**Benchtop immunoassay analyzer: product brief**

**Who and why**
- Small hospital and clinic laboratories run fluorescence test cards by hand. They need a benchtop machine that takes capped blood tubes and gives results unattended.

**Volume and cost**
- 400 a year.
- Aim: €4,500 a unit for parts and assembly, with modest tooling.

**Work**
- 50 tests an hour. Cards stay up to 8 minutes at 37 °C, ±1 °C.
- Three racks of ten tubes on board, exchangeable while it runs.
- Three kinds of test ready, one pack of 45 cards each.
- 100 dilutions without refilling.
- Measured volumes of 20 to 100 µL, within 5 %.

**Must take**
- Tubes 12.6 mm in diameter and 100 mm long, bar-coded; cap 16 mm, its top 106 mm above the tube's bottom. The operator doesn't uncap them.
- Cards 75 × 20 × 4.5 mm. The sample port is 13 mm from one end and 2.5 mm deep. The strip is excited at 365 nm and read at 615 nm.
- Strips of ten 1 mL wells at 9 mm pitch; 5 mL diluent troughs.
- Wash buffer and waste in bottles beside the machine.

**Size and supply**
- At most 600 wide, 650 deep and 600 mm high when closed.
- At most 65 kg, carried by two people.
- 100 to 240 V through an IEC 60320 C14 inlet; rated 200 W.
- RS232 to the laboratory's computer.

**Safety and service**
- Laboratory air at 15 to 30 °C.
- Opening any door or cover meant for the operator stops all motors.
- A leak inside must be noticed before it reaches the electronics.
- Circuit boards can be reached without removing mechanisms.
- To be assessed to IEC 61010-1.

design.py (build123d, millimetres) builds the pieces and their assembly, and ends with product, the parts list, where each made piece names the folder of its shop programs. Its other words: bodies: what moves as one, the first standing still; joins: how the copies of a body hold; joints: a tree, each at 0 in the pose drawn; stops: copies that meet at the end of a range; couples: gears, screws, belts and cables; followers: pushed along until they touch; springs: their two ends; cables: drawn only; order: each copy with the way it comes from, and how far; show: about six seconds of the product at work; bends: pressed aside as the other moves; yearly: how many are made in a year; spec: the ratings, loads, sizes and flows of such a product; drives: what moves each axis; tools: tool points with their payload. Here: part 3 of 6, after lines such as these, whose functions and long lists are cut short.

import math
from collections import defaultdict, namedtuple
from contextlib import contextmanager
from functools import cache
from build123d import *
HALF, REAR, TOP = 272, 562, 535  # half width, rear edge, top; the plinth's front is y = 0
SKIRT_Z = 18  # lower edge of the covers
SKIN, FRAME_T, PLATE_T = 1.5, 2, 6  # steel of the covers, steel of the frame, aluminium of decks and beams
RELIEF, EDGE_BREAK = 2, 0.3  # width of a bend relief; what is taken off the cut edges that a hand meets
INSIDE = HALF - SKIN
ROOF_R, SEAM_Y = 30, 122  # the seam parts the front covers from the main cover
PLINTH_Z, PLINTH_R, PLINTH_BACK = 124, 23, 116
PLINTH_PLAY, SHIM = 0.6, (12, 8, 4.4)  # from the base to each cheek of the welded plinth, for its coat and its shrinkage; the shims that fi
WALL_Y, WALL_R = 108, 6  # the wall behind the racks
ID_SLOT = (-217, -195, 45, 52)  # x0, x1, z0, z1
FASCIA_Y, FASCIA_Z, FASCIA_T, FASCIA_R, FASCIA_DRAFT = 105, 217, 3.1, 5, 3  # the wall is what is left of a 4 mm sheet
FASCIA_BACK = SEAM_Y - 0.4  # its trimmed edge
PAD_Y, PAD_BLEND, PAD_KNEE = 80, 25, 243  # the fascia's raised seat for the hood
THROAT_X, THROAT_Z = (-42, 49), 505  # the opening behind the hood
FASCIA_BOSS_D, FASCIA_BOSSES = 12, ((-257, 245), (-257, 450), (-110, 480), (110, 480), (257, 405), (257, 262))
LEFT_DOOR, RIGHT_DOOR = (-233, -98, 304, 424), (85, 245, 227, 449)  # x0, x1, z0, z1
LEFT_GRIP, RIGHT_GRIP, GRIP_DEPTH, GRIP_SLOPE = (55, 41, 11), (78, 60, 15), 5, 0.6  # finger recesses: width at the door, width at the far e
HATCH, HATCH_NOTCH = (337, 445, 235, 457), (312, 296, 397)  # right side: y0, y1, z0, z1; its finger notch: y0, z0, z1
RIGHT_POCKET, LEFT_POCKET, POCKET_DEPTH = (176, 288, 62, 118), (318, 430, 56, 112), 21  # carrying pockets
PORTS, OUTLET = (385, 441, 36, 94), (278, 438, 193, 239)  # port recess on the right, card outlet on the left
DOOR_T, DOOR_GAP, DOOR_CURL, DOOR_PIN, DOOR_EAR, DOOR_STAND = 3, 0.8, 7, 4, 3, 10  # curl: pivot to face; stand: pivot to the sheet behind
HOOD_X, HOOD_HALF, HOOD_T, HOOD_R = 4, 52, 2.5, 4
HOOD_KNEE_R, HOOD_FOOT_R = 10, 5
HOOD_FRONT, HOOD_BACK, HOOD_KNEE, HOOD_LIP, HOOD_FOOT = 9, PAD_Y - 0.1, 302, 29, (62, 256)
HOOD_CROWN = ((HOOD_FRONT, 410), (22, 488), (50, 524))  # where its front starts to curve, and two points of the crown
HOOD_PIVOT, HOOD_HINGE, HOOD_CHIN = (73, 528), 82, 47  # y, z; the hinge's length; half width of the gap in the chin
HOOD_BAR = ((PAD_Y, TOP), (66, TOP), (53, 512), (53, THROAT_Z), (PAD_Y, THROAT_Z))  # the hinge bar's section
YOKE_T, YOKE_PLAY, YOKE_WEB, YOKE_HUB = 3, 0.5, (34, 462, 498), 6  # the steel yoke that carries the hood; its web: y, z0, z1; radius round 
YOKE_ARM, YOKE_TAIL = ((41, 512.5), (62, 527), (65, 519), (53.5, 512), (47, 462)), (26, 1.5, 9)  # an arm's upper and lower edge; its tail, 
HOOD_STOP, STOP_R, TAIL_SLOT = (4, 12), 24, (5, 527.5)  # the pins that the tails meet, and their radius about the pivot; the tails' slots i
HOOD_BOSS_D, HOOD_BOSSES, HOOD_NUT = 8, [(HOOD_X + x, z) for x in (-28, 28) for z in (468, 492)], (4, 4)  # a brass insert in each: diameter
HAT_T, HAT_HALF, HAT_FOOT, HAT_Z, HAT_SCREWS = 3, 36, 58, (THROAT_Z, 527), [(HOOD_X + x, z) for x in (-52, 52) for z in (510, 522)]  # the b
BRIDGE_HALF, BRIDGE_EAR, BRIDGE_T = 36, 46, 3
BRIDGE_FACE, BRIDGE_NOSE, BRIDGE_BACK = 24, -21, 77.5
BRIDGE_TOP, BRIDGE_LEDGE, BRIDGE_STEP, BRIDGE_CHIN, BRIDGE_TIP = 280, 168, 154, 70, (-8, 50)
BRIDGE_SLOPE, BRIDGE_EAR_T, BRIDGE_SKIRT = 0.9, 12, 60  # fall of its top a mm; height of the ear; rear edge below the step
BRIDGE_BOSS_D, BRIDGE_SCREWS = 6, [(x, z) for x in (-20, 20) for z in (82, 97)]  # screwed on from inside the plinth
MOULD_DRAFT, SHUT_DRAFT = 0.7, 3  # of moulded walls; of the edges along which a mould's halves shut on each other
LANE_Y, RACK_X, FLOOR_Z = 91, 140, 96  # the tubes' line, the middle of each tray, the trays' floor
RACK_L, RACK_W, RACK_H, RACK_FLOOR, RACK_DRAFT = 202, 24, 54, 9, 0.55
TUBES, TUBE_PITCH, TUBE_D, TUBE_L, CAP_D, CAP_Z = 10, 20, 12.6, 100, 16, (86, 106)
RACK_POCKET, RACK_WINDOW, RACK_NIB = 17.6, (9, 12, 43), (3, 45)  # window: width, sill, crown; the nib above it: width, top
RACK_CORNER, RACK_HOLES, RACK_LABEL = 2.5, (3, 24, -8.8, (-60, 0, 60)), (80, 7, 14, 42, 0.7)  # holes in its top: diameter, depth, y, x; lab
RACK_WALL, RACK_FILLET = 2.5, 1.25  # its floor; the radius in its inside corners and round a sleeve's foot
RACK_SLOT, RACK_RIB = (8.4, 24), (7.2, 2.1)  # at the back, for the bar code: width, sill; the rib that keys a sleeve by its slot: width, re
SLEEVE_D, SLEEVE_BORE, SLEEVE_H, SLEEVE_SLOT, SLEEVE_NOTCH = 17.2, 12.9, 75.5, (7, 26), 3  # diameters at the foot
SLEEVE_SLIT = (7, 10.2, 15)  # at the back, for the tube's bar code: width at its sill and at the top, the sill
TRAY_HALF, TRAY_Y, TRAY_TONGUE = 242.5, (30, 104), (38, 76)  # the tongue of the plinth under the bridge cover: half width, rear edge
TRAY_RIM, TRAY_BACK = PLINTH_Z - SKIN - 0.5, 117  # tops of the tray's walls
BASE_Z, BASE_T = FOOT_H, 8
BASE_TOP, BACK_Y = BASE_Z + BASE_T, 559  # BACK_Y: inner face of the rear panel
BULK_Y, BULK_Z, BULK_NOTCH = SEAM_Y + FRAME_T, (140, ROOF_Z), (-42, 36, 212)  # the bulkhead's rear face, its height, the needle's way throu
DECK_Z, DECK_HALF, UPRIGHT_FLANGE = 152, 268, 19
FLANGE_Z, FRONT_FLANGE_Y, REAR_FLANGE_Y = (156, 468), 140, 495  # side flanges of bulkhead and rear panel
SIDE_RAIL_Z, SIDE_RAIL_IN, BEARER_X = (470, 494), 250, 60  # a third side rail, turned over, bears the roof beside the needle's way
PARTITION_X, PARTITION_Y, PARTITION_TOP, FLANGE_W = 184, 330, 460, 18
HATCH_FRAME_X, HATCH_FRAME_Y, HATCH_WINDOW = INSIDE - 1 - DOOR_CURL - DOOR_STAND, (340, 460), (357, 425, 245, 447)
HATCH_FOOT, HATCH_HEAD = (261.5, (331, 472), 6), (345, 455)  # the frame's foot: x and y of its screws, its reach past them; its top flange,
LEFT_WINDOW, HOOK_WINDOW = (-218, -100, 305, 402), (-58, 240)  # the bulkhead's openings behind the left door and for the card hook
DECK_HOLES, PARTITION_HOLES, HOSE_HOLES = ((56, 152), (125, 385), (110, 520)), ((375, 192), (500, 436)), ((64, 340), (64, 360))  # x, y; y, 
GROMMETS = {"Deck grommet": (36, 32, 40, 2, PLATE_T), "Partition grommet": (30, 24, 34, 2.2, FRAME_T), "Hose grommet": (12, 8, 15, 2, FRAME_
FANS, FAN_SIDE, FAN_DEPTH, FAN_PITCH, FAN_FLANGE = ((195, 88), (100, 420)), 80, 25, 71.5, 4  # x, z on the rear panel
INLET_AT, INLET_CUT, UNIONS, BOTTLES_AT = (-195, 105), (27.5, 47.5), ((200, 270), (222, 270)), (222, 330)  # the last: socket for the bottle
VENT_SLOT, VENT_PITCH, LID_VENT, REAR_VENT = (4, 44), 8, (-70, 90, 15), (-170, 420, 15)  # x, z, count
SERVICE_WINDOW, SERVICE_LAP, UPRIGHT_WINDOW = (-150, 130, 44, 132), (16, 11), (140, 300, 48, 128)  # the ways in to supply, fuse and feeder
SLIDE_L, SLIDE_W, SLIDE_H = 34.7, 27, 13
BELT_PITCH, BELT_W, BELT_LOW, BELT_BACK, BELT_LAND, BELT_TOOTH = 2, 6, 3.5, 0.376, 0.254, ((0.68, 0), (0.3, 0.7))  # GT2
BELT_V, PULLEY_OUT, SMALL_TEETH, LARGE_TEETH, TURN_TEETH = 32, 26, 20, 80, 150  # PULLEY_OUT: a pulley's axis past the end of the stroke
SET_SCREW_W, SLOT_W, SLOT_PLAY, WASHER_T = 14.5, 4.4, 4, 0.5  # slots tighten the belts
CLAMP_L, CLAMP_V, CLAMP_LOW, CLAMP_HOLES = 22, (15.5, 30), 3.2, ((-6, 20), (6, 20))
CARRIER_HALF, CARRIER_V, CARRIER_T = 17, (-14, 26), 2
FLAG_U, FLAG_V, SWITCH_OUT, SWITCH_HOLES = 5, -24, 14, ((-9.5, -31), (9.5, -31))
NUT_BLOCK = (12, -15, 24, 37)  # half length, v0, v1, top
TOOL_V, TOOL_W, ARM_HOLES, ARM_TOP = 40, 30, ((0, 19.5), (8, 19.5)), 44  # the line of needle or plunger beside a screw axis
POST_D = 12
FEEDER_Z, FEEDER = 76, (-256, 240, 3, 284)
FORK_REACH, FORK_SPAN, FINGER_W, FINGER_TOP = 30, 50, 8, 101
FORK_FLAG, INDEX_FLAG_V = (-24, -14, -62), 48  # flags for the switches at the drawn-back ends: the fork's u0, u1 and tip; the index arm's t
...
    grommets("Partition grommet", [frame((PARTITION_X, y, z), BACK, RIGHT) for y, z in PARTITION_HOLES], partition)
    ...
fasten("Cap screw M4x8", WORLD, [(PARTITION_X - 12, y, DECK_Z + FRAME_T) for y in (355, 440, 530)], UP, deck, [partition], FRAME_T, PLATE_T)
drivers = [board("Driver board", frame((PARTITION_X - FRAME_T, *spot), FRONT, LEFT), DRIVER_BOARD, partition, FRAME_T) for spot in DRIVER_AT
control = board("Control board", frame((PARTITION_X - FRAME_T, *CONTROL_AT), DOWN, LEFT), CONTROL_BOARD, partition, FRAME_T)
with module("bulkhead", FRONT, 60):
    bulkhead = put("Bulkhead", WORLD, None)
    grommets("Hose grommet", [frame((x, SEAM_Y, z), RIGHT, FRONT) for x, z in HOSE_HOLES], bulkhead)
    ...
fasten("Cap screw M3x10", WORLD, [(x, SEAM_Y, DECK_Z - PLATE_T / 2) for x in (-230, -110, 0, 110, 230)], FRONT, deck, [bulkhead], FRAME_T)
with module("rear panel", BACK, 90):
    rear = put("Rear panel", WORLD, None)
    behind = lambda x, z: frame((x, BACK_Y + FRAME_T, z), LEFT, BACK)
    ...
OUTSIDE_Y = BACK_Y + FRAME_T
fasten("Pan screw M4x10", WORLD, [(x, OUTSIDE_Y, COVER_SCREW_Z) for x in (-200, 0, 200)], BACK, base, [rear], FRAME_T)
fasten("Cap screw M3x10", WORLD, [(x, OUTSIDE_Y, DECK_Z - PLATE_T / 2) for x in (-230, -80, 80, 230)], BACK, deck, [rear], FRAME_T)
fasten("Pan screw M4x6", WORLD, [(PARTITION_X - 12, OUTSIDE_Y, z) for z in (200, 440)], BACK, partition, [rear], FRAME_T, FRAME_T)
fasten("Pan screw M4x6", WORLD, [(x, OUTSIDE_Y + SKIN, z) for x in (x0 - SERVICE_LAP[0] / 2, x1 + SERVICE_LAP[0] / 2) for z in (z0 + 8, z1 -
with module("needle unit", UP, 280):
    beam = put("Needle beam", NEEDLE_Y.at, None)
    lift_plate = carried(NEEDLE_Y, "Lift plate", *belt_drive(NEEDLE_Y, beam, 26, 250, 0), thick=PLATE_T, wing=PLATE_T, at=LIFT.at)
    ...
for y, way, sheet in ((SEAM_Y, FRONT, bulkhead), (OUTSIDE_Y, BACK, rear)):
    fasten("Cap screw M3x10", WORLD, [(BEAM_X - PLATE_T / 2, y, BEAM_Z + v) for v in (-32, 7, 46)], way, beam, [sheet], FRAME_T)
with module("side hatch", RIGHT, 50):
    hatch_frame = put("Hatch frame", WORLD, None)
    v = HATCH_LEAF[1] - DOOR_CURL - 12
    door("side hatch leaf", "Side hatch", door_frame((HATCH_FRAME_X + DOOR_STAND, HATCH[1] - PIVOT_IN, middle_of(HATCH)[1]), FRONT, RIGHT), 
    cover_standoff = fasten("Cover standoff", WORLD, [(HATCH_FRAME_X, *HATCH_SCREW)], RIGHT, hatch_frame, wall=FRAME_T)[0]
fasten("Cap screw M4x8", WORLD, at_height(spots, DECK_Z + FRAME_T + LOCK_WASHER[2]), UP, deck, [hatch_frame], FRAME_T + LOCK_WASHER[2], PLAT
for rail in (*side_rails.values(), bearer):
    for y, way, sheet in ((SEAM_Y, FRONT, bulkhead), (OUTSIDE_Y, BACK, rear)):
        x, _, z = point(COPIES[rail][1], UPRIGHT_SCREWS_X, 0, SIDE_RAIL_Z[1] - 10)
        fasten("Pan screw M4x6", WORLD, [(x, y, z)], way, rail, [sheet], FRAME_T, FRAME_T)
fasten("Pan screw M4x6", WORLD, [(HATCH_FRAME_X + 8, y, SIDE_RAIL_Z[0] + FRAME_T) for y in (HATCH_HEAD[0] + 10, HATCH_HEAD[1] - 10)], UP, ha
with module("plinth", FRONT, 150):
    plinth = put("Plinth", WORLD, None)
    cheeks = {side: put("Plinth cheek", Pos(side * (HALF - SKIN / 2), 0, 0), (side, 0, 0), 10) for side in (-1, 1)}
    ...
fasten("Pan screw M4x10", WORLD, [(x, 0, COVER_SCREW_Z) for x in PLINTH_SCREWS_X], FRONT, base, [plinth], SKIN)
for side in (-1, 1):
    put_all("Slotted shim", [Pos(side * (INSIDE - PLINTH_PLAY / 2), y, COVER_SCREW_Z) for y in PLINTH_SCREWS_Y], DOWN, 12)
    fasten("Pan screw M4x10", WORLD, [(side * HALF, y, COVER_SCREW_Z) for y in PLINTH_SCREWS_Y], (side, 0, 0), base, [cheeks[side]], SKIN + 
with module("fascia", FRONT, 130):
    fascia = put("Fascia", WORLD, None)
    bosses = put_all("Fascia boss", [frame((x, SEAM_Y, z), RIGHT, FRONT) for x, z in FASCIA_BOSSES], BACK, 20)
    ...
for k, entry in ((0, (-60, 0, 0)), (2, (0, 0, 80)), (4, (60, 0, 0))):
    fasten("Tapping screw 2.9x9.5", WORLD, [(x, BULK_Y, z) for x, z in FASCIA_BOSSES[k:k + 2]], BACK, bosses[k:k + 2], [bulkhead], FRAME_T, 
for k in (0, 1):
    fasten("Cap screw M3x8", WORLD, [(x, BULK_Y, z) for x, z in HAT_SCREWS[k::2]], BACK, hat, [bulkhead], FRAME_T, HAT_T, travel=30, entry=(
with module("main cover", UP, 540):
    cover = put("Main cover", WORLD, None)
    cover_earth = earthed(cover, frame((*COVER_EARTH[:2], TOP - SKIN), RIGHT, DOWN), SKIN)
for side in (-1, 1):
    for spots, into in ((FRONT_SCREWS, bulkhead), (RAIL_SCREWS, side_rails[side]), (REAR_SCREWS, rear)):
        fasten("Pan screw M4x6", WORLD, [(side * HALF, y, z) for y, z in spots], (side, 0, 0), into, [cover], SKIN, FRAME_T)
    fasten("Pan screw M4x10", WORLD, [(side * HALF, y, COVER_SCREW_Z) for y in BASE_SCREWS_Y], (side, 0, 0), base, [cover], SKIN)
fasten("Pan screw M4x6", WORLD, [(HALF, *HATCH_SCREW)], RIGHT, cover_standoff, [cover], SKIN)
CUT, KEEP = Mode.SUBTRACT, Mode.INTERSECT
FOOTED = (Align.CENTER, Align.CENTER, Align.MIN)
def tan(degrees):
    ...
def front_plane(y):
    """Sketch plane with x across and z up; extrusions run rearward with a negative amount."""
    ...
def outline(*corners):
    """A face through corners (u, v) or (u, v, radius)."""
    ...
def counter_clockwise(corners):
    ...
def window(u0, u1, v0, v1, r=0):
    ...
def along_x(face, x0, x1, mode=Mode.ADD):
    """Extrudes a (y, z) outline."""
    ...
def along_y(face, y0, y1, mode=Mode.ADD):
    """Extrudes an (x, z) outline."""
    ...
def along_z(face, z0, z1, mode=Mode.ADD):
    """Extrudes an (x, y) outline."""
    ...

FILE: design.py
def block(x0, x1, y0, y1, z0, z1, mode=Mode.ADD):
    with Locations((x0, y0, z0)):
        Box(x1 - x0, y1 - y0, z1 - z0, align=Align.MIN, mode=mode)


def rod(d, start, way, length, mode=Mode.ADD):
    with Locations(Plane(origin=start, z_dir=way)):
        Cylinder(d / 2, length, align=FOOTED, mode=mode)


def inset(corners, by):
    """The corners of a convex outline with each edge moved in by its own amount."""
    lines = []
    turn = 1 if counter_clockwise(corners) == corners else -1
    for a, b, d in zip(corners, corners[1:] + corners[:1], by):
        way = Vector(b[0] - a[0], b[1] - a[1]).normalized()
        lines.append((Vector(a[0], a[1]) + Vector(-way.Y, way.X) * d * turn, way))
    meet = [p + u * ((q - p).cross(w).Z / u.cross(w).Z) for (p, u), (q, w) in zip(lines[-1:] + lines[:-1], lines)]
    return tuple((p.X, p.Y) for p in meet)


def folded(t, *path):
    """The section of a bent sheet: one face follows path, the metal lies to its left. A corner is (u, v) or (u, v, inside radius)."""
    ways = [Vector(b[0] - a[0], b[1] - a[1]).normalized() for a, b in zip(path, path[1:])]
    near, far = [], []
    for corner, before, after in zip(path, ways[:1] + ways, ways + ways[-1:]):
        shift = Vector(-before.Y - after.Y, before.X + after.X) * t / (1 + before.dot(after))
        turn, r = before.cross(after).Z, corner[2] if len(corner) == 3 else t
        near.append((*corner[:2], r + t * (turn > 0) if turn else 0))
        far.append((corner[0] + shift.X, corner[1] + shift.Y, r + t * (turn < 0) if turn else 0))
    return outline(*near, *far[::-1])


def mirrored(*half):
    """The corners of an outline that is symmetric about u = 0, from those of its right half."""
    return (*half, *[(-c[0], *c[1:]) for c in half[::-1]])


def revolved(*corners, mode=Mode.ADD):
    """Turns an (r, z) outline about z."""
    revolve(Plane.XZ * outline(*corners), Axis.Z, mode=mode)


def hexagon(af, z0, z1, mode=Mode.ADD):
    along_z(outline(*[polar(af / math.sqrt(3), 60 * k) for k in range(6)]), z0, z1, mode)


def bores(d, spots, z0, z1, mode=CUT):
    with Locations(*[(x, y, z0) for x, y in spots]):
        Cylinder(d / 2, z1 - z0, align=FOOTED, mode=mode)


def tap_drill(bore):
    """Diameter and depth of the hole under a thread."""
    return round(bore.d - bore.pitch, 1), bore.depth + 1.5 * bore.pitch + 0.5


def drill(piece, plain=False):
    """Cuts the holes and slots that the assembly asks of this piece. plain: no drill points, as in bought and moulded pieces."""
    sizes = defaultdict(list)
    for bore in HOLES[piece]:
        sizes[bore._replace(at=None, way=None)].append(Plane(origin=bore.at, z_dir=bore.way))
    for bore, places in sizes.items():
        r, depth = bore.d / 2, bore.depth
        if bore.kind == "port":
            core = tap_drill(bore)[0] / 2
            side = ((0, -0.6), (r, -0.6), (r, depth), (core, depth), (core, PORT_FLOOR), (0, PORT_FLOOR))
        elif bore.through:
            side = ((0, -0.6), (r, -0.6), (r, depth + 0.1), (0, depth + 0.1))
        elif plain or bore.kind == "sink":
            side = ((0, -0.6), (r, -0.6), (r, depth), (0, depth))
        else:
            d, end = tap_drill(bore) if bore.kind == "tap" else (bore.d, depth)
            side = ((0, -0.6), (r, -0.6), *([(r, depth), (d / 2, depth)] if end > depth else []), (d / 2, end), (0, end + d / 2 / tan(59)))
        with Locations(*places):
            add(cutter(side), mode=CUT)
    for at, wide in SLOTS[piece]:
        half = (wide + SLOT_PLAY) / 2
        extrude(at * window(-half, half, -wide / 2, wide / 2, wide / 2 - 0.2), amount=-PLATE_T, mode=CUT)


def brushed(blank, t):
    """A piece of sheet or plate with its cut edges broken on both faces; round holes lie under screw heads, and stay square."""
    narrow = lambda face: 2 * face.area < t * sum(edge.length for edge in face.edges())
    with BuildPart() as piece:
        add(blank)
        cut = {edge for face in piece.faces() if narrow(face) for edge in face.edges()}
        chamfer([edge for face in piece.faces() if not narrow(face) for edge in face.edges() if edge in cut and not edge.is_closed], EDGE_BREAK)
    return piece.part


@cache
def cutter(side):
    with BuildPart() as tool:
        revolved(*side)
    return tool.part


# ================================================================ skin
def grip_recess(grip, grow):
    """A finger recess about the middle of a door's edge: x along the edge, y away from the door, z out of the fascia."""
    wide, narrow, reach = grip
    rim = ((-wide / 2, -12), (wide / 2, -12), (wide / 2, 0), (narrow / 2, reach), (-narrow / 2, reach), (-wide / 2, 0))
    with BuildPart() as recess:
        for z in (-GRIP_DEPTH - grow, 14):
            with BuildSketch(Plane.XY.offset(z)):
                add(outline(*inset(rim, [-z * GRIP_SLOPE - grow * math.hypot(1, GRIP_SLOPE)] * 6)))
        loft(ruled=True)
    return recess.part


@cache
def fascia_form(t, past=0):
    """The fascia's outside as a solid, or with t the room inside that wall."""
    lean, back = tan(FASCIA_DRAFT), FASCIA_BACK + past
    seat, blend = HOOD_HALF + 2, PAD_BLEND
    high = FASCIA_Y - PAD_Y
    sweep = (blend ** 2 + high ** 2) / (2 * high)
    with BuildPart() as form:
        with BuildSketch():  # plan: flat wings that sweep forward to the hood's seat
            with Locations((0, (PAD_Y + t + back) / 2)):
                Rectangle(4 * HALF, back - PAD_Y - t)
            for side in (-1, 1):
                toe = HOOD_X + side * (seat + blend)
                with Locations((toe, FASCIA_Y - sweep)):
                    Circle(sweep + t, mode=CUT)
                add(window(*sorted((toe, side * 3 * HALF)), 0, FASCIA_Y + t), mode=CUT)
        extrude(amount=TOP + 10)
        fillet(form.edges().filter_by(Axis.Z).group_by(Axis.Y)[0], FASCIA_R + 1 - t)
        rims = []
        for y in (PAD_Y - 1, back):
            d = t + (SEAM_Y - y) * lean
            rims.append(front_plane(y) * outline((d - HALF, FASCIA_Z + d, 9 - d), (HALF - d, FASCIA_Z + d, 9 - d), (HALF - d, TOP - d, ROOF_R - d), (d - HALF, TOP - d, ROOF_R - d)).face())
        loft(rims, ruled=True, mode=KEEP)
        fillet([e for e in form.edges() if len([f for f in form.faces() if f.is_inside(e @ 0.5) and abs(abs(f.normal_at(e @ 0.5).Y) - math.sin(math.radians(FASCIA_DRAFT))) < 0.002]) == 1 and (e @ 0.5).Y < back - 1], FASCIA_R - t)
        rise = t * math.sqrt(2)
        along_x(outline((PAD_Y - 5, PAD_KNEE + 5 + rise), (PAD_Y + 35, PAD_KNEE - 35 + rise), (PAD_Y - 5, PAD_KNEE - 35)), HOOD_X - 100, HOOD_X + 100, CUT)  # the seat runs out below the hood
        if not t:
            run_out = min(form.faces().filter_by(GeomType.PLANE), key=lambda f: (f.normal_at() - Vector(0, -1, -1).normalized()).length)
            fillet([e for e in run_out.edges() if (e @ 0.5).Y < FASCIA_Y - 5], FASCIA_T)
        add(Plane((sum(LEFT_DOOR[:2]) / 2, FASCIA_Y, LEFT_DOOR[2]), (-1, 0, 0), (0, -1, 0)) * grip_recess(LEFT_GRIP, t), mode=CUT)
        add(Plane((RIGHT_DOOR[0], FASCIA_Y, sum(RIGHT_DOOR[2:]) / 2), (0, 0, 1), (0, -1, 0)) * grip_recess(RIGHT_GRIP, t), mode=CUT)
        if not t:  # the sheet rounds over the tool's edges
            walls = [f for f in form.faces().filter_by(GeomType.PLANE) + form.faces().filter_by(GeomType.BSPLINE) if abs(abs(f.normal_at().Y) - GRIP_SLOPE / math.hypot(1, GRIP_SLOPE)) < 0.01 and f.area < 1000]
            fillet([e for f in walls for e in f.edges() if (e @ 0.5).Y < FASCIA_Y + 0.01], FASCIA_T + 0.9)
    return form.part


def throat_head(low):
    """The opening behind the hood from that height up, with the slots for the yoke's tails."""
    (x0, x1), (wide, top), middle = THROAT_X, TAIL_SLOT, (HOOD_HINGE - YOKE_T) / 2
    slots = [c for x in (HOOD_X + middle, HOOD_X - middle) for c in ((x + wide / 2, THROAT_Z), (x + wide / 2, top, 2.2), (x - wide / 2, top, 2.2), (x - wide / 2, THROAT_Z))]
    return outline((x0, low, 6), (x1, low, 6), (x1, THROAT_Z, 2.2), *slots, (x0, THROAT_Z, 2.2))


def fascia_windows():
    """What the router cuts out, seen from the front."""
    x0, x1, z0, z1 = RIGHT_DOOR
    notches = [c for x in MAG_X for c in ((x - MAG_HALF - 1, z0, 1.5), (x - MAG_HALF - 1, NOTCH_Z, 2.2), (x + MAG_HALF + 1, NOTCH_Z, 2.2), (x + MAG_HALF + 1, z0, 1.5))]
    return [window(*LEFT_DOOR, 3), outline((x0, z0, 3), *notches, (x1, z0, 3), (x1, z1, 3), (x0, z1, 3)), throat_head(FASCIA_Z - 12)]


def make_fascia():
    with BuildPart() as fascia:
        add(fascia_form(0))
        add(fascia_form(FASCIA_T, 1), mode=CUT)
        for opening in fascia_windows():
            along_y(opening, PAD_Y - 1, SEAM_Y + 1, CUT)
        drill("Fascia")
    return fascia.part


@cache
def hood_form(t, back):
    """The hood's outside as a solid that runs on to y = back, or with t the room inside that wall."""
    lean = tan(MOULD_DRAFT)
    (y0, z0), mid, shoulder = HOOD_CROWN
    crown = (HOOD_PIVOT[0], TOP - 0.5)
    fall, rise, far = (HOOD_FOOT[1] - HOOD_KNEE) / (HOOD_FOOT[0] - y0), 0.2, back + 30
    flank = Edge.make_three_point_arc((y0, z0), (y0 + 3.2, (z0 + mid[1]) / 2), mid)
    dome = Edge.make_spline([Vector(p) for p in (mid, shoulder, crown)], [flank % 1, Vector(1, rise)])
    within = lambda curve, u: curve @ u + (curve % u).cross(Vector(UP)).normalized() * t
    top, knee = within(dome, 1), HOOD_KNEE + t * (math.hypot(1, fall) + fall)
    with BuildPart() as form:
        with BuildSketch(Plane.YZ.offset(-HALF)) as side:
            with BuildLine():
                ThreePointArc((y0 + t, z0), within(flank, 0.5), within(flank, 1))
                Spline(*[within(dome, k / 6) for k in range(7)], tangents=(dome % 0, dome % 1))
                Polyline(top, (far, top.Y + rise * (far - top.X)), (far, knee + fall * (far - y0 - t)), (y0 + t, knee), (y0 + t, z0))
            make_face()
            fillet(side.vertices().sort_by_distance((y0 + t, knee, 0))[0], HOOD_KNEE_R - t)
        extrude(amount=2 * HALF, dir=(1, 0, 0))
        wide = lambda y: HOOD_HALF - t - (PAD_Y - y) * lean
        along_z(outline((HOOD_X - wide(0), 0), (HOOD_X + wide(0), 0), (HOOD_X + wide(back), back), (HOOD_X - wide(back), back)), 0, 2 * TOP, KEEP)
        fillet([e for e in form.edges() if abs((e @ 0.5).X - HOOD_X) > HOOD_HALF / 2 and (e @ 0.5).Y < back - 0.1], HOOD_R - t)
    return form.part


def widening(half, y0, y1, x=0, r=0):
    """A plan outline that opens rearward by the mould's draft."""
    wide = half + (y1 - y0) * tan(MOULD_DRAFT)
    return outline((x - half, y0, r), (x + half, y0, r), (x + wide, y1), (x - wide, y1))


def hood_bosses():
    """They are cored down to the wall, and end on the yoke's web"""
    length, lean = YOKE_WEB[0] - HOOD_FRONT, tan(MOULD_DRAFT)
    with BuildPart() as bosses_:
        with Locations(*[Plane((x, YOKE_WEB[0], z), z_dir=FRONT) for x, z in HOOD_BOSSES]):
            Cone(HOOD_BOSS_D / 2, HOOD_BOSS_D / 2 + length * lean, length, align=FOOTED)
            Cone(HOOD_NUT[0] / 2, HOOD_NUT[0] / 2 - length * tan(0.55), length, align=FOOTED, mode=CUT)
    return bosses_.part


def behind_hood():
    """What lies behind and under the cheeks' rim, from the side. Their foot and their shoulder lean, for the mould shuts along them"""
    (py, pz), back, toe, foot, far = HOOD_PIVOT, HOOD_BACK, HOOD_FOOT[0] - 6, HOOD_FOOT[1], PAD_Y + 10
    r, lean = back - py, tan(SHUT_DRAFT)
    return outline((py, TOP + 40), (py, pz + r), (back, pz + r - r * lean, r), (back, foot + (back - toe) * lean, HOOD_FOOT_R), (toe, foot), (toe, 200), (far, 200), (far, TOP + 40))


def hood_hollow():
    """All that the mould's core takes out of the hood's form."""
    (py, pz), far = HOOD_PIVOT, PAD_Y + 9
    with BuildPart() as hollow:
        add(hood_form(HOOD_T, far))
        add(hood_bosses(), mode=CUT)
        along_x(behind_hood(), -HALF, HALF)
        along_z(widening(HOOD_HINGE / 2 + 0.5, py - 12, far, HOOD_X, 1), pz - 6, TOP + 9)  # room for the hinge
        along_z(widening(HOOD_CHIN, HOOD_LIP, far, HOOD_X, 1), 200, HOOD_KNEE)  # the chin stops short, to swing over the bridge cover
    return hollow.part


def make_hood():
    with BuildPart() as hood:
        add(hood_form(0, PAD_Y + 5))
        add(hood_hollow(), mode=CUT)
    return hood.part


@cache
def bridge_form(t, back):
    """The bridge cover's outside as a solid that runs on to y = back, or with t the room inside that wall."""
    lean = tan(MOULD_DRAFT)
    tip_y, tip_z = BRIDGE_TIP
    top = BRIDGE_TOP + 2 * t
    side = ((BRIDGE_FACE, top), (BRIDGE_FACE, BRIDGE_LEDGE), (BRIDGE_NOSE, BRIDGE_LEDGE - 6), (BRIDGE_NOSE, BRIDGE_CHIN), (tip_y, tip_z), (back, tip_z - 6), (back, top + 3))
    ear = ((BRIDGE_FACE, top), (BRIDGE_FACE, BRIDGE_TOP - BRIDGE_EAR_T), (back, BRIDGE_TOP - BRIDGE_EAR_T - BRIDGE_SLOPE * (back - BRIDGE_FACE)), (back, top + 3))
    side, ear = inset(side, (t, t, t, t, t, 0, 0)), inset(ear, (t, t, 0, 0))
    radii = (0, 8 + t, 22 - t, 0, 0, 0, 0)

    def plan(left, right):
        narrow = t + (BRIDGE_BACK - BRIDGE_NOSE + 5) * lean
        wide = t + (BRIDGE_BACK - back) * lean
        return outline((left + narrow, BRIDGE_NOSE - 5), (right - narrow, BRIDGE_NOSE - 5), (right - wide, back), (left + wide, back))

    with BuildPart() as lug:
        along_x(outline(*ear), -HALF, HALF)
        along_z(plan(0, BRIDGE_EAR), 0, TOP, KEEP)
        if t:
            fillet([e for e in lug.edges() if (e @ 0.5).X > BRIDGE_HALF / 2 and (e @ 0.5).Y < back - 0.1 and (e @ 0.5).Z < BRIDGE_TOP], t / 2)
    with BuildPart() as form:
        along_x(outline(*[(*c, r) for c, r in zip(side, radii)]), -HALF, HALF)
        along_z(plan(-BRIDGE_HALF, BRIDGE_HALF), 0, TOP, KEEP)
        if t:  # the inside corners, along both sides and across the chin
            fillet([e for e in form.edges() if (e @ 0.5).Y < BRIDGE_FACE + t + 0.1 and tip_z + 2 * t < (e @ 0.5).Z and (abs((e @ 0.5).X) > 30 or (e @ 0.5).Z < BRIDGE_CHIN + t)], t / 2)
        add(lug.part)
        if not t:
            fillet(form.edges().sort_by_distance((BRIDGE_HALF, (BRIDGE_FACE + back) / 2, (ear[1][1] + ear[2][1]) / 2))[0], BRIDGE_T / 2)  # the ear's root
            fillet([e for e in form.edges() if abs((e @ 0.5).X) > 30 and (e @ 0.5).Y < BRIDGE_FACE + 0.1 and tip_z + 1 < (e @ 0.5).Z < top - 0.1 and (e.length > 12.5 or e.geom_type != GeomType.LINE or (e @ 0.5).X > 44)], 2)
    return form.part


def under_ledge(y):
    """Height of the line under which the bridge cover's sides are set back; it rises rearward by the shut-off's lean"""
    return BRIDGE_STEP - (BRIDGE_BACK - y) * tan(SHUT_DRAFT)


def behind_bridge(*lower):
    """What lies behind the bridge cover's rim, from the side. lower: the rim's corners from under the ledge to the plinth's front."""
    inside, front, far = BRIDGE_FACE + BRIDGE_T, BRIDGE_TIP[0] + 1, BRIDGE_BACK + 10
    return outline((inside - 0.5, BRIDGE_TOP + 40), (inside - 0.5, BRIDGE_TOP + 0.5 * BRIDGE_SLOPE), (BRIDGE_BACK, BRIDGE_TOP - BRIDGE_SLOPE * (BRIDGE_BACK - inside)), (BRIDGE_BACK, BRIDGE_STEP),
                   *lower, (front, 0), (far, 0), (far, BRIDGE_TOP + 40))


def bridge_parting():
    """The same along the set-back's edge, where the mould parts."""
    y, z = BRIDGE_TIP[0] + 0.5, PLINTH_Z - 20
    return behind_bridge((y, under_ledge(y), 20), (y, z), (y + 0.5, z - 0.5))

def bridge_hollow():
    """All that the mould's core takes out of the bridge cover's form."""
    tip_y, lean, far = BRIDGE_TIP[0], tan(MOULD_DRAFT), BRIDGE_BACK + 9
    with BuildPart() as skirt:  # the sides are set back under the ledge
        along_x(bridge_parting(), -HALF, HALF)
        near = BRIDGE_HALF - (BRIDGE_BACK - tip_y) * lean - 0.3
        along_z(outline(*mirrored((near, tip_y), (near - (far - tip_y) * tan(0.55), far + 1))), 0, TOP, CUT)
    with BuildPart() as hollow:
        add(bridge_form(BRIDGE_T, far))
        along_x(behind_bridge((BRIDGE_SKIRT, under_ledge(BRIDGE_SKIRT)), (BRIDGE_SKIRT, PLINTH_Z + 1), (tip_y + 1, PLINTH_Z + 0.2, 14)), -HALF, HALF)  # clears plinth and racks
        add(skirt.part)
        with Locations(*[Plane((x, 0, z), z_dir=FRONT) for x, z in BRIDGE_SCREWS]):
            Cone(BRIDGE_BOSS_D / 2, BRIDGE_BOSS_D / 2 - BRIDGE_NOSE * lean, -BRIDGE_NOSE - 1, align=FOOTED, mode=CUT)
            Cone(TAPPING_PILOT / 2 + 0.05, TAPPING_PILOT / 2 - 0.12, -BRIDGE_NOSE - BRIDGE_T - 0.5, align=FOOTED)
    return hollow.part


def make_bridge_cover():
    with BuildPart() as bridge:
        add(bridge_form(0, BRIDGE_BACK + 5))
        add(bridge_hollow(), mode=CUT)
    return bridge.part


def make_fascia_boss():
    with BuildPart() as boss:
        revolved((0, 0), (FASCIA_BOSS_D / 2, 0), (FASCIA_BOSS_D / 2, SEAM_Y - FASCIA_Y - FASCIA_T), (0, SEAM_Y - FASCIA_Y - FASCIA_T))
        drill("Fascia boss")
    return boss.part


def make_hood_hinge_bar():
    with BuildPart() as bar:
        along_x(outline(*HOOD_BAR), HOOD_X - BAR_HALF, HOOD_X + BAR_HALF)
        drill("Hood hinge bar")
    return bar.part


def make_hood_yoke():
    """It takes the pins' grip, the friction's torque and the open stop, so that the hood is only screwed on"""
    (py, pz), (y, low, high), (length, top, under), half = HOOD_PIVOT, YOKE_WEB, YOKE_TAIL, HOOD_HINGE / 2
    (shoulder, nape, *lower), root, r = YOKE_ARM, y + 2 * YOKE_T + 1, YOKE_HUB
    arm = outline((root, low), (root, high), (*shoulder, 5), (*nape, 2), (py - r / 3, pz + r, r), (py + r, pz + r, r - 0.5), (py + r, pz - top, 0.5), (py + length, pz - top, 2), (py + length, pz - under, 2), *[(*c, 3) for c in lower])
    with BuildPart() as yoke_:
        along_z(folded(YOKE_T, (HOOD_X - half, root), (HOOD_X - half, y), (HOOD_X + half, y), (HOOD_X + half, root)), low, high)
        for x in (HOOD_X - half, HOOD_X + half - YOKE_T):
            along_x(arm, x, x + YOKE_T)
        drill("Hood yoke")
    return yoke_.part


def make_hinge_bracket():
    """It backs the fascia behind the hinge bar, and leads the hood's loads into the bulkhead"""
    foot, web = SEAM_Y - HAT_T, PAD_Y + FASCIA_T
    path = ((-HAT_FOOT, foot), (-HAT_HALF, foot), (-HAT_HALF, web), (HAT_HALF, web), (HAT_HALF, foot), (HAT_FOOT, foot))
    with BuildPart() as bracket:
        along_z(folded(HAT_T, *[(HOOD_X + x, y) for x, y in path]), *HAT_Z)
        drill("Hinge bracket")
    return bracket.part


def door_form(size):
    """A door's outside, filled down to its pivot's level."""
    half, edge, lean = size[0] / 2, size[1] - DOOR_CURL, DOOR_CURL * tan(MOULD_DRAFT)
    with BuildPart() as form:
        along_x(outline((-DOOR_CURL, -1), (-DOOR_CURL, DOOR_CURL, DOOR_CURL), (edge - lean, DOOR_CURL, 1), (edge, 0), (edge, -1)), -half, half)
        extrude(outline((-half, -2 * DOOR_CURL), (half, -2 * DOOR_CURL), (half, edge + 0.2, 3), (-half, edge + 0.2, 3)), amount=DOOR_CURL, taper=MOULD_DRAFT, mode=KEEP)
    return form.part


DOOR_EAR_R = DOOR_PIN / 2 + 1.5
DOOR_EAR_EDGE = ((DOOR_EAR_R * 1.4, -DOOR_EAR_R), (DOOR_EAR_R * 2.4, DOOR_CURL - DOOR_T + 1))  # an ear's slanted edge, up which the mould's parting climbs to the pane


def door_leaf(size):
    """A smoked pane that curls round its hinge line, with an ear and a pivot pin at each end."""
    half, under, lean = size[0] / 2, DOOR_CURL - DOOR_T, tan(MOULD_DRAFT)
    ear_r, (heel, root) = DOOR_EAR_R, DOOR_EAR_EDGE
    with BuildPart() as ear:
        along_x(outline((-ear_r, under + 1), (-ear_r, -ear_r, ear_r - 0.01), (*heel, ear_r - 0.01), root), half - 2 * DOOR_EAR, half)
        along_y(outline((half - DOOR_EAR - lean * DOOR_CURL, DOOR_CURL), (half - DOOR_EAR + lean * DOOR_CURL, -DOOR_CURL), (half - lean * DOOR_CURL, -DOOR_CURL), (half, 0), (half - lean * DOOR_CURL, DOOR_CURL)), -DOOR_STAND, DOOR_STAND, KEEP)
        rod(DOOR_PIN, (half - 1, 0, 0), RIGHT, 4)
    with BuildPart() as leaf:
        add(door_form(size))
        along_x(outline((-under, -1), (-under, under, under), (2 * size[1], under), (2 * size[1], -1)), -half - 1, half + 1, CUT)
        add([ear.part, ear.part.mirror(Plane.YZ)])
    return leaf.part


def make_left_door():
    return door_leaf(LEFT_LEAF)


def make_right_door():
    return door_leaf(RIGHT_LEAF)


def make_side_hatch():
    return door_leaf(HATCH_LEAF)


def make_door_bracket():
    tip = 3.6
    with BuildPart() as bracket:
        along_y(folded(SKIN, (-13, 0), (SKIN, 0), (SKIN, DOOR_STAND + tip)), -10, 10)
        along_x(outline((-10, 0), (10, 0), (10, 7), (2, DOOR_STAND + tip, 2), (-2, DOOR_STAND + tip, 2), (-10, 7)), -15, 5, KEEP)
        rod(DOOR_PIN + 0.25, (-1, 0, DOOR_STAND), RIGHT, 4, CUT)
        drill("Door bracket")
    return bracket.part


def main_cover_blank():
    (y0, y1, z0, z1), (notch_y, low, high) = HATCH, HATCH_NOTCH
    hatch = outline((y0, z0, 3), (y1, z0, 3), (y1, z1, 3), (y0, z1, 3), (y0, high, 2), (notch_y, high - 8, 4), (notch_y, low + 8, 4), (y0, low, 2))
    with BuildPart() as cover:
        along_y(folded(SKIN, (HALF, SKIRT_Z), (HALF, TOP, ROOF_R - SKIN), (-HALF, TOP, ROOF_R - SKIN), (-HALF, SKIRT_Z)), SEAM_Y + 0.2, REAR)
        for opening in (hatch, window(*RIGHT_POCKET, 3), window(*PORTS, 3)):
            along_x(opening, INSIDE - 1, HALF + 1, CUT)
        for opening in (OUTLET, LEFT_POCKET):
            along_x(window(*opening, 3), -HALF - 1, 1 - INSIDE, CUT)
        drill("Main cover")
    return cover.part


def make_main_cover():
    return brushed(main_cover_blank(), SKIN)


def plinth_blank():
    (front, _), (tongue, reach), far = TRAY_Y, TRAY_TONGUE, PLINTH_BACK + 5
    with BuildPart() as plinth:
        along_x(folded(SKIN, (PLINTH_BACK, PLINTH_Z), (0, PLINTH_Z, PLINTH_R - SKIN), (0, SKIRT_Z)), -INSIDE, INSIDE)
        along_z(outline(*mirrored((tongue, reach, 2), (tongue, front, 2), (TRAY_HALF, front, 2), (TRAY_HALF, far))), PLINTH_Z - 2 * SKIN, PLINTH_Z + 1, CUT)  # the two trays
        along_y(window(*ID_SLOT, 1), -1, 2 * SKIN, CUT)
        drill("Plinth")
    return plinth.part


def make_plinth():
    return brushed(plinth_blank(), SKIN)


def make_plinth_cheek():
    with BuildPart() as cheek:
        along_x(outline((0, SKIRT_Z), (SEAM_Y - 0.1, SKIRT_Z), (SEAM_Y - 0.1, PLINTH_Z), (0, PLINTH_Z, PLINTH_R)), -SKIN / 2, SKIN / 2)
        drill("Plinth cheek")
    return cheek.part


def sight_slot(start, end):
    return window(TUBE_READER[0] - SIGHT_HALF, TUBE_READER[0] + SIGHT_HALF, start, end, 3)


def rack_wall_blank():
    r = WALL_R - SKIN
    with BuildPart() as wall:
        along_z(folded(SKIN, (-HALF, SEAM_Y - 0.1), (-HALF, WALL_Y, r), (HALF, WALL_Y, r), (HALF, SEAM_Y - 0.1)), PLINTH_Z, FASCIA_Z - 0.2)
        along_y(window(-CAP_GUIDE[1] - 1, CAP_GUIDE[1] + 1, CAP_GUIDE_Z - 1, TOP, 2), WALL_Y - 1, WALL_Y + 3, CUT)  # for cap guide and tube stripper
        rod(8, (0, WALL_Y - 1, TUBE_SENSOR_Z), BACK, 4, CUT)
        along_y(sight_slot(PLINTH_Z - 9, SIGHT[2]), WALL_Y - 1, WALL_Y + 3, CUT)  # tube sensor and code reader look through
    return wall.part


def make_rack_wall():
    return brushed(rack_wall_blank(), SKIN)


def make_rack():
    with BuildPart() as rack:
        extrude(window(-RACK_L / 2, RACK_L / 2, -RACK_W / 2, RACK_W / 2, 3), amount=RACK_H, taper=RACK_DRAFT)
        chamfer(rack.edges().group_by(Axis.Z)[0], 1)
        for x in TUBE_X:
            with Locations((x, 0, 0)):
                add([rack_pocket(x), rack_window(), rack_slot()], mode=CUT)
        d, deep, y, row = RACK_HOLES
        drafted_round(d, [(x, y) for x in row], RACK_H, RACK_H - deep, CUT)
        add([rack_hollow(), rack_label()], mode=CUT)
    return rack.part


def rack_notch():
    half, top = RUNNER[0] / 2 + KEY_PLAY - 0.1, RACK_FLOOR - RACK_WALL
    return outline(*mirrored((half + 1.4, 0), (half + (top - 2) * tan(SHUT_DRAFT), 2), (half, top)))


def rack_hollow():
    """The rack is cored from below, up under its holes too, and notched for the runners with a lead-in"""
    with BuildPart() as hollow:
        extrude(window(2.6 - RACK_L / 2, RACK_L / 2 - 2.6, 2.8 - RACK_W / 2, RACK_W / 2 - 2.8, 1.5), amount=RACK_FLOOR - RACK_WALL, taper=2 * RACK_DRAFT)
        fillet(hollow.edges().group_by(Axis.Z)[-1], RACK_FILLET)
        d, deep, y, row = RACK_HOLES
        drafted_round(d + 0.5, [(x, y) for x in row], 0, RACK_H - deep - RACK_WALL)
        for x in RACK_KEYS:
            along_y(Pos(x, 0) * rack_notch(), -RACK_W / 2 - 1, RACK_W / 2 + 1)
    return hollow.part


def rack_pocket(x):
    """Rounded square, so that the walls stay even, and rounder beside a hole; a rib at its foot keeps the sleeve's slit toward the reader"""
    (wide, reach), half = RACK_RIB, RACK_POCKET / 2
    left, right = (RACK_CORNER * (2 if x + side * TUBE_PITCH / 2 in RACK_HOLES[3] else 1) for side in (-1, 1))
    with BuildPart() as pocket:
        extrude(Plane.XY.offset(RACK_FLOOR) * outline((-half, -half, left), (half, -half, right), (half, half, RACK_CORNER), (-half, half, RACK_CORNER)), amount=RACK_H - RACK_FLOOR, dir=UP, taper=-RACK_DRAFT)
        fillet(pocket.edges().group_by(Axis.Z)[0], RACK_FILLET)
        drafted(window(-wide / 2, wide / 2, -RACK_W / 2, reach - RACK_POCKET / 2), RACK_FLOOR, RACK_WINDOW[1] - 0.2, CUT)
    return pocket.part


def rack_slot():
    """The bar code shows through the back from 15 above the tube's bottom"""
    wide, sill = RACK_SLOT
    with BuildPart() as opening:
        along_y(outline(*mirrored((wide / 2, sill, 1), (wide / 2 + (RACK_H - sill) * tan(2), RACK_H + 1))), 0, RACK_W / 2 + 1)
    return opening.part


def rack_label(reach=RACK_W / 2 + 1):
    x, wide, z0, z1, deep = RACK_LABEL
    with BuildPart() as recess:
        extrude(front_plane(deep - RACK_W / 2) * window(x - wide / 2, x + wide / 2, z0, z1, 0.5), amount=reach - RACK_W / 2 + deep, dir=FRONT, taper=-MOULD_DRAFT)
    return recess.part


def rack_window(reach=RACK_W / 2 + 1):
    (wide, sill, crown), (nib, tip) = RACK_WINDOW, RACK_NIB
    with BuildPart() as opening:
        extrude(front_plane(0.5 - RACK_POCKET / 2) * outline(*mirrored((wide / 2, sill, 1), (wide / 2, crown, 2.9), (nib / 2, crown), (nib / 2, tip, 0.5))), amount=reach - RACK_POCKET / 2 + 0.5, dir=FRONT, taper=-MOULD_DRAFT)
    return opening.part


def sleeve_notches():
    return outline(*mirrored((SLEEVE_NOTCH / 2, SLEEVE_H - SLEEVE_NOTCH), (SLEEVE_NOTCH / 2 + (SLEEVE_NOTCH + 1) * tan(SHUT_DRAFT), SLEEVE_H + 1)))


def sleeve_openings(reach=SLEEVE_D):
    """The slot in front and the slit at the back."""
    (wide, tall), (low, high, sill) = SLEEVE_SLOT, SLEEVE_SLIT
    with BuildPart() as openings:
        along_y(outline(*mirrored((wide / 2 + 0.4, -1), (wide / 2, tall, 1))), -reach, -1)
        along_y(outline(*mirrored((low / 2, sill, 1), (high / 2, SLEEVE_H + 1))), 1, reach)
    return openings.part


def make_tube_sleeve():
    spread = SLEEVE_H * tan(RACK_DRAFT)
    with BuildPart() as sleeve:
        revolved((SLEEVE_BORE / 2, 0), (SLEEVE_D / 2, 0, RACK_FILLET), (SLEEVE_D / 2 + spread, SLEEVE_H), (SLEEVE_BORE / 2 + spread, SLEEVE_H))
        along_x(sleeve_notches(), -SLEEVE_D, SLEEVE_D, CUT)
        add(sleeve_openings(), mode=CUT)
    return sleeve.part


def make_rack_tray():
    (front, back), rim, low = TRAY_Y, TRAY_RIM - FLOOR_Z, TRAY_BACK - FLOOR_Z
    clear = SKIN + 0.8  # a bend's reach into the floor, and its relief
    with BuildPart() as tray:
        along_x(folded(SKIN, (back, low), (back, 0), (front, 0), (front, rim)), clear - TRAY_HALF, TRAY_HALF - clear)
        along_y(folded(SKIN, (TRAY_HALF, rim), (TRAY_HALF, 0), (-TRAY_HALF, 0), (-TRAY_HALF, rim)), front + clear, back - clear)
        for side in (-1, 1):
            block(*sorted((side * TRAY_HALF, side * (TRAY_HALF + SKIN))), front - SKIN, back + SKIN, clear + 1, rim)
        block(-HALF, 0, INDEX_TIP - 2, back + 5, INDEX_Z - FLOOR_Z - 1, rim + 1, CUT)  # the index arm's way in
        for axis, y0, y1 in ((INFEED, front - 5, INFEED.hi - FORK_REACH + 4), (OUTFEED, OUTFEED.lo - FORK_REACH - 2, back + 5)):  # slots for the forks
            for x in (axis.at.position.X - FORK_SPAN, axis.at.position.X + FORK_SPAN):
                block(x - FINGER_W / 2 - 1, x + FINGER_W / 2 + 1, y0, y1, -2 * SKIN, FINGER_TOP - FLOOR_Z + 1, CUT)
        bores(7, RACK_SENSORS, -2 * SKIN, 1)
        drill("Rack tray")
    return tray.part


def make_rack_runner():
    """A rack slides on the tray's floor with its notches over two runners, whose ends then keep it in the lane"""
    wide, thick = RUNNER
    return flat_plate("Rack runner", outline(*mirrored((wide / 2, RUNNER_Y[0], 3), (wide / 2, RUNNER_Y[1], 3))), thick, thick)


# ================================================================ frame
def flat_plate(piece, face, t=PLATE_T, top=0):
    with BuildPart() as plate:
        along_z(face, top - t, top)
        drill(piece)
    return plate.part


def base_plate_blank():
    narrow = INSIDE - PLINTH_PLAY
    return flat_plate("Base plate", outline(*mirrored((narrow, SKIN, 4), (narrow, SEAM_Y), (INSIDE, SEAM_Y + 3), (INSIDE, BACK_Y, 4))), BASE_T, BASE_T)


def bare_holes():
    """The tapped holes that open under the base plate, where no head or foot covers them."""
    return [bore for bore in HOLES["Base plate"] if bore.way[2] < 0]


def make_base_plate():
    with BuildPart() as plate:
        add(brushed(base_plate_blank(), BASE_T))
        for bore in bare_holes():
            with Locations(Plane((*bore.at[:2], 0), z_dir=DOWN)):
                CounterSinkHole(bore.d / 2, bore.d / 2 + EDGE_BREAK, depth=1, counter_sink_angle=90)
    return plate.part


def make_feeder_plate():
    return flat_plate("Feeder plate", window(*FEEDER, 4))


def make_deck():
    with BuildPart() as deck:
        along_z(window(-DECK_HALF, DECK_HALF, BULK_Y, BACK_Y, 4), -PLATE_T, 0)
        bores(GROMMETS["Deck grommet"][0], DECK_HOLES, -PLATE_T, 0)
        bores(HOUSING_D + 0.3, [TURN_AT], -PLATE_T, 0)
        along_z(sight_slot(BULK_Y - 9, SIGHT[0]), -PLATE_T, 0, CUT)
        drill("Deck")
    return deck.part


def upright(piece, side, pocket):
    web, toe = DECK_HALF, DECK_HALF - UPRIGHT_FLANGE
    y0, y1, z0, z1 = pocket
    path = [(side * x, z) for x, z in ((toe, BASE_TOP), (web, BASE_TOP), (web, DECK_LOW), (toe, DECK_LOW))][::side]
    with BuildPart() as channel:
        along_y(folded(FRAME_T, *path), BULK_Y + 1, BACK_Y - 1)
        along_x(window(y0 - 2.3, y1 + 2.3, z0 - 2.3, z1 + 2.3, 3), -HALF, HALF, CUT)
        if side > 0:  # room for the computer and its ports
            wide, high = PC[1] / 2 + 16, BASE_TOP + 2 * FRAME_T + RELIEF
            along_x(outline(*[(PC_AT[1] + y, *rest) for y, *rest in mirrored((wide, 0), (wide, high), (30, high), (30, PORTS[3] + 2, 3))]), 0, HALF, CUT)
        else:
            along_x(window(*UPRIGHT_WINDOW, 8), -HALF, 0, CUT)
        drill(piece)
    return channel.part


def make_left_upright():
    return upright("Left upright", -1, LEFT_POCKET)


def make_right_upright():
    return upright("Right upright", 1, RIGHT_POCKET)


def make_bulkhead():
    (low, high), (x0, x1, notch_z), half = BULK_Z, BULK_NOTCH, INSIDE - 2 * FRAME_T - 1
    slit, foot = MAG_INSIDE + MAG_WALL + 1, MAG_HALF + 0.5
    with BuildPart() as bulkhead:
        along_y(outline(*mirrored((half, low, 2), (half, high, ROOF_R - 5))), SEAM_Y, BULK_Y)
        along_z(folded(FRAME_T, (-INSIDE, FRONT_FLANGE_Y), (-INSIDE, SEAM_Y), (INSIDE, SEAM_Y), (INSIDE, FRONT_FLANGE_Y)), *FLANGE_Z)
        openings = [window(*LEFT_WINDOW, 5), outline((HOOK_WINDOW[0], notch_z, 3), (x1, notch_z, 3), (x1, TOP + 1), (x0, TOP + 1), (x0, HOOK_WINDOW[1], 3), (*HOOK_WINDOW, 3))]
        openings += [sight_slot(low - 9, SIGHT[1])] + [Pos(x, 0) * outline(*mirrored((foot, NOTCH_Z - 0.5), (foot, NOTCH_Z + 3), (slit, NOTCH_Z + 3), (slit, MAG_TOP + 1, 1))) for x in MAG_X]
        for opening in openings:
            along_y(opening, SEAM_Y - 1, BULK_Y + 1, CUT)
        for x, z in HOSE_HOLES:
            rod(GROMMETS["Hose grommet"][0], (x, SEAM_Y, z), BACK, FRAME_T, CUT)
        drill("Bulkhead")
    return bulkhead.part


def vent(x, z, count):
    with Locations((x, z)), GridLocations(VENT_PITCH, 0, count, 1):
        add(window(-VENT_SLOT[0] / 2, VENT_SLOT[0] / 2, -VENT_SLOT[1] / 2, VENT_SLOT[1] / 2, VENT_SLOT[0] / 2 - 0.2))


def service_lid_blank():
    (x0, x1, z0, z1), (dx, dz) = SERVICE_WINDOW, SERVICE_LAP
    with BuildPart() as lid:
        along_y(window(x0 - dx, x1 + dx, z0 - dz, z1 + dz, 4), OUTSIDE_Y, OUTSIDE_Y + SKIN)
        with BuildSketch(front_plane(OUTSIDE_Y)):
            vent(*LID_VENT)
        extrude(amount=-SKIN, mode=CUT)
        drill("Service lid")
    return lid.part


def make_service_lid():
    return brushed(service_lid_blank(), SKIN)


def rear_panel_blank():
    edge, bend, r = INSIDE - 0.3, INSIDE - 2 * FRAME_T - 1, ROOF_R - SKIN
    low, high = FLANGE_Z
    with BuildPart() as panel:
        along_y(outline(*mirrored((edge, SKIRT_Z), (edge, low - RELIEF), (bend, low - RELIEF), (bend, high + RELIEF), (edge, high + RELIEF), (edge, TOP - SKIN - 0.3, r))), BACK_Y, OUTSIDE_Y)
        along_z(folded(FRAME_T, (INSIDE, REAR_FLANGE_Y), (INSIDE, OUTSIDE_Y), (-INSIDE, OUTSIDE_Y), (-INSIDE, REAR_FLANGE_Y)), low, high)
        with BuildSketch(front_plane(BACK_Y - 1)):
            vent(*REAR_VENT)
            add(window(*SERVICE_WINDOW, 6))
            for x, z in FANS:
                for k in range(-4, 5):
                    with Locations((x + k * VENT_PITCH, z)):
                        SlotOverall(round(2 * math.sqrt((FAN_SIDE / 2 - 2) ** 2 - (k * VENT_PITCH) ** 2)), 5, rotation=90)
            with Locations(INLET_AT):
                RectangleRounded(*INLET_CUT, 1)
        extrude(amount=-FRAME_T - 2, mode=CUT)
        drill("Rear panel")
    return panel.part


def make_rear_panel():
    return brushed(rear_panel_blank(), FRAME_T)


def make_side_rail():
    half, (low, high), clear = (BACK_Y - BULK_Y) / 2, SIDE_RAIL_Z, 2 * FRAME_T + RELIEF
    with BuildPart() as rail:
        along_z(folded(FRAME_T, (SIDE_RAIL_IN, -half), (INSIDE, -half), (INSIDE, half), (SIDE_RAIL_IN, half)), low + clear, high)
        along_y(folded(FRAME_T, (SIDE_RAIL_IN, low), (INSIDE, low), (INSIDE, high)), clear - half, half - clear)
        drill("Side rail")
    return rail.part

def make_partition():
    toe, clear = PARTITION_X - FLANGE_W, 2 * FRAME_T + RELIEF
    with BuildPart() as partition:
        along_y(folded(FRAME_T, (toe, DECK_Z), (PARTITION_X, DECK_Z), (PARTITION_X, PARTITION_TOP)), PARTITION_Y, BACK_Y - clear)
        along_z(folded(FRAME_T, (PARTITION_X, PARTITION_Y), (PARTITION_X, BACK_Y), (toe, BACK_Y)), DECK_Z + clear, PARTITION_TOP)
        for y, z in PARTITION_HOLES:
            rod(GROMMETS["Partition grommet"][0], (PARTITION_X + 1, y, z), LEFT, FRAME_T + 2, CUT)
        drill("Partition")
    return partition.part


def make_hatch_frame():
    """A channel that opens outward, so that the drip tray reaches its web."""
    x, top, (notch_y, low, high), (_, (first, last), reach) = HATCH_FRAME_X, SIDE_RAIL_Z[0], HATCH_NOTCH, HATCH_FOOT
    web, knee = x - FRAME_T, DECK_Z + 16
    with BuildPart() as frame_:
        along_x(window(*HATCH_FRAME_Y, knee, top - 2 * FRAME_T - RELIEF), web, x)
        along_y(folded(FRAME_T, (web, knee), (web, DECK_Z), (DECK_HALF, DECK_Z)), first - reach, last + reach)
        along_y(folded(FRAME_T, (x, top - 16), (x, top - FRAME_T), (DECK_HALF, top - FRAME_T)), *HATCH_HEAD)
        along_x(outline((notch_y - 7, low - 6, 4), (HATCH_FRAME_Y[0], low - 6), (HATCH_FRAME_Y[0], high + 6), (notch_y - 7, high + 6, 4)), x - FRAME_T, x)  # backs the finger notch
        along_x(window(*HATCH_WINDOW, 5), x - FRAME_T - 1, x + 1, CUT)
        drill("Hatch frame")
    return frame_.part


def make_reader_bracket():
    (x, y, z), half, foot = TUBE_READER, CODE_SCREWS[1] + 6, DECK_LOW - SKIN
    on_leg = lambda height: (y + (height - z) * tan(READER_TILT), height)
    with BuildPart() as bracket:
        along_x(folded(SKIN, on_leg(z - 11), on_leg(foot), (y + 18, foot)), x - half, x + half)
        extrude(TUBE_EYE * window(-7, 7, -5, 5, 1), amount=-SKIN, mode=CUT)
        drill("Reader bracket")
    return bracket.part


def post(piece, length):
    r = POST_D / 2
    with BuildPart() as pillar:
        revolved((0, 0), (r - 0.5, 0), (r, 0.5), (r, length - 0.5), (r - 0.5, length), (0, length))
        drill(piece)
    return pillar.part


def make_feeder_post():
    return post("Feeder post", FEEDER_Z - PLATE_T - BASE_TOP)


def make_incubator_post():
    return post("Incubator post", TUB_Z[0] - DECK_Z)


def make_reader_post():
    return post("Reader post", READER_Z - PLATE_T - DECK_Z)


def make_well_post():
    return post("Well post", WELL_Z - PLATE_T - DECK_Z)


# ================================================================ what the carriages carry
CARRIER_TOP = SLIDE_H + CARRIER_T


def carrier(*flag):
    """The plate on a carriage; flag: the corners of its edge on the home switch's side, up to its far end."""
    half, (near, far) = CARRIER_HALF, CARRIER_V
    return outline((-half, near, 0), *flag, (half, far, 2), (-half, far, 0))


def make_belt_clamp():
    """The belt's inner run drops into a slot that has its teeth."""
    line, (root, _), (tip, deep) = BELT_V - SMALL_R, *BELT_TOOTH
    land, ends = line + BELT_LAND + 0.06, CLAMP_L / 2 + BELT_PITCH
    pockets = [(u + du, land + dv) for u in range(-CLAMP_L // 2, CLAMP_L // 2 + 1, BELT_PITCH) for du, dv in ((-root - 0.02, 0), (-tip - 0.05, deep + 0.05), (tip + 0.05, deep + 0.05), (root + 0.02, 0))]
    with BuildPart() as clamp:
        along_z(window(-CLAMP_L / 2, CLAMP_L / 2, *CLAMP_V, 1), CLAMP_LOW, SLIDE_H)
        along_z(outline((-ends, land), *pockets, (ends, land), (ends, line - BELT_BACK - 0.06), (-ends, line - BELT_BACK - 0.06)), 0, BELT_LOW + BELT_W + 0.2, CUT)
        drill("Belt clamp")
    return clamp.part


def make_rack_fork():
    half, (u0, u1, tip) = FORK_SPAN + FINGER_W / 2, FORK_FLAG
    with BuildPart() as fork:
        along_z(carrier((FLAG_U, CARRIER_V[0], 1), (FLAG_U, FLAG_V, 1), (CARRIER_HALF, FLAG_V, 1)), SLIDE_H, CARRIER_TOP)  # the outfeed's flag
        along_z(outline((u0, tip, 1), (u1, tip, 1), (u1, -FORK_SPAN), (u0, -FORK_SPAN)), SLIDE_H, CARRIER_TOP)  # the infeed's
        along_z(outline((6 - FORK_REACH, -half), (-11, -half, 3), (-11, half, 3), (6 - FORK_REACH, half)), SLIDE_H, CARRIER_TOP)
        for v in (-half, half - FINGER_W):
            along_y(folded(CARRIER_T, (-FORK_REACH, FINGER_TOP - FEEDER_Z), (-FORK_REACH, SLIDE_H), (-CARRIER_HALF, SLIDE_H)), v, v + FINGER_W)
        drill("Rack fork")
    return fork.part


def make_index_arm():
    (left, pushing, root), tip, high = INDEX_ARM, INDEX_TIP - INDEX_Y, INDEX_Z - FEEDER_Z
    near, far = CARRIER_V
    with BuildPart() as arm:
        along_x(folded(CARRIER_T, (tip, high), (INDEX_BEND, high), (INDEX_BEND, SLIDE_H), (0, SLIDE_H)), left, root)
        along_z(outline((left, tip, 2), (pushing, tip, 2), (pushing, tip + 26), (root, INDEX_BEND - 10), (root, 1), (left, 1)), 0, 2 * high, KEEP)
        along_z(outline((left, near), (0, near), (0, far), (-CARRIER_HALF, far), (left, 0)), SLIDE_H, CARRIER_TOP)
        along_z(carrier((CARRIER_HALF, near, 2)), SLIDE_H, CARRIER_TOP)
        along_z(outline((-CARRIER_HALF, far), (-FLAG_U, far), (-FLAG_U, INDEX_FLAG_V, 1), (-CARRIER_HALF, INDEX_FLAG_V, 1)), SLIDE_H, CARRIER_TOP)  # the flag reaches over the belt
        drill("Index arm")
    return arm.part


def make_reader_finger():
    side, (tip, low, high), (u0, u1) = -READER_SIDE - CARRIER_T / 2, READER_TOE, READER_FLAG
    with BuildPart() as finger:
        along_z(carrier((u0, CARRIER_V[0], 1), (u0, FLAG_V, 1), (u1, FLAG_V, 1), (u1, 0, 2)), SLIDE_H, CARRIER_TOP)
        along_x(folded(CARRIER_T, (0, CARRIER_TOP), (side, CARRIER_TOP), (side, low - READER_Z)), *READER_BLADE)
        along_y(window(tip, READER_BLADE[0], low - READER_Z, high - READER_Z), side, side + CARRIER_T)
        drill("Reader finger")
    return finger.part


def stepped_block(piece, half, v0, v1, top, wing, end=None):
    """A block on a carriage, with a thin flag for the home switch and a wing out to v = wing. end: where it stops short."""
    with BuildPart() as block_:
        block(-half, end or half, v0, v1, SLIDE_H, top)
        block(-half, end or half, FLAG_V, wing, SLIDE_H, CARRIER_TOP)
        drill(piece)
    return block_.part


def make_shuttle_saddle():
    return stepped_block("Shuttle saddle", CARRIER_HALF, -15, 15, SADDLE_TOP, CARRIER_V[1])


def make_hook_carrier():
    return stepped_block("Hook carrier", CARRIER_HALF, -HOOK_W / 2, HOOK_W / 2, HOOK_SEAT, CARRIER_V[1], HOOK_FLAG)


def make_nut_block():
    return stepped_block("Nut block", *NUT_BLOCK, NUT_BLOCK[2])


def tool_outline(ends, relief=0):
    """A tool block with the wing that lies on the nut block. relief: what is cut off the wing's corner toward the motor."""
    (far, near), edge = ends, ARM_HOLES[0][1] - 5.5
    corner = ((near - relief, edge), (near, edge + relief)) if relief else ((near, edge),)
    return outline((far, edge), *corner, (near, HOLDER_V), (far, HOLDER_V))


def tool_block(piece, ends, relief=0):
    _, _, side, top = NUT_BLOCK
    with BuildPart() as arm:
        along_z(tool_outline(ends, relief), top, ARM_TOP)
        block(*ends, side, HOLDER_V, HOLDER_LOW, top)
        drill(piece)
    return arm.part


def make_needle_holder():
    return tool_block("Needle holder", HOLDER_U, HOLDER_RELIEF)


def make_plunger_arm():
    return tool_block("Plunger arm", (-NUT_BLOCK[0], NUT_BLOCK[0]))


def make_holder_cap():
    with BuildPart() as cap:
        along_x(window(NUT_BLOCK[2] + 2, HOLDER_V, HOLDER_LOW, ARM_TOP, 2), HOLDER_U[1], HOLDER_U[1] + SKIN)
        rod(HUB_HEAD[0] + HUB_FLOAT, (HOLDER_U[1] - 1, TOOL_V, TOOL_W), RIGHT, 4, CUT)
        drill("Holder cap")
    return cap.part
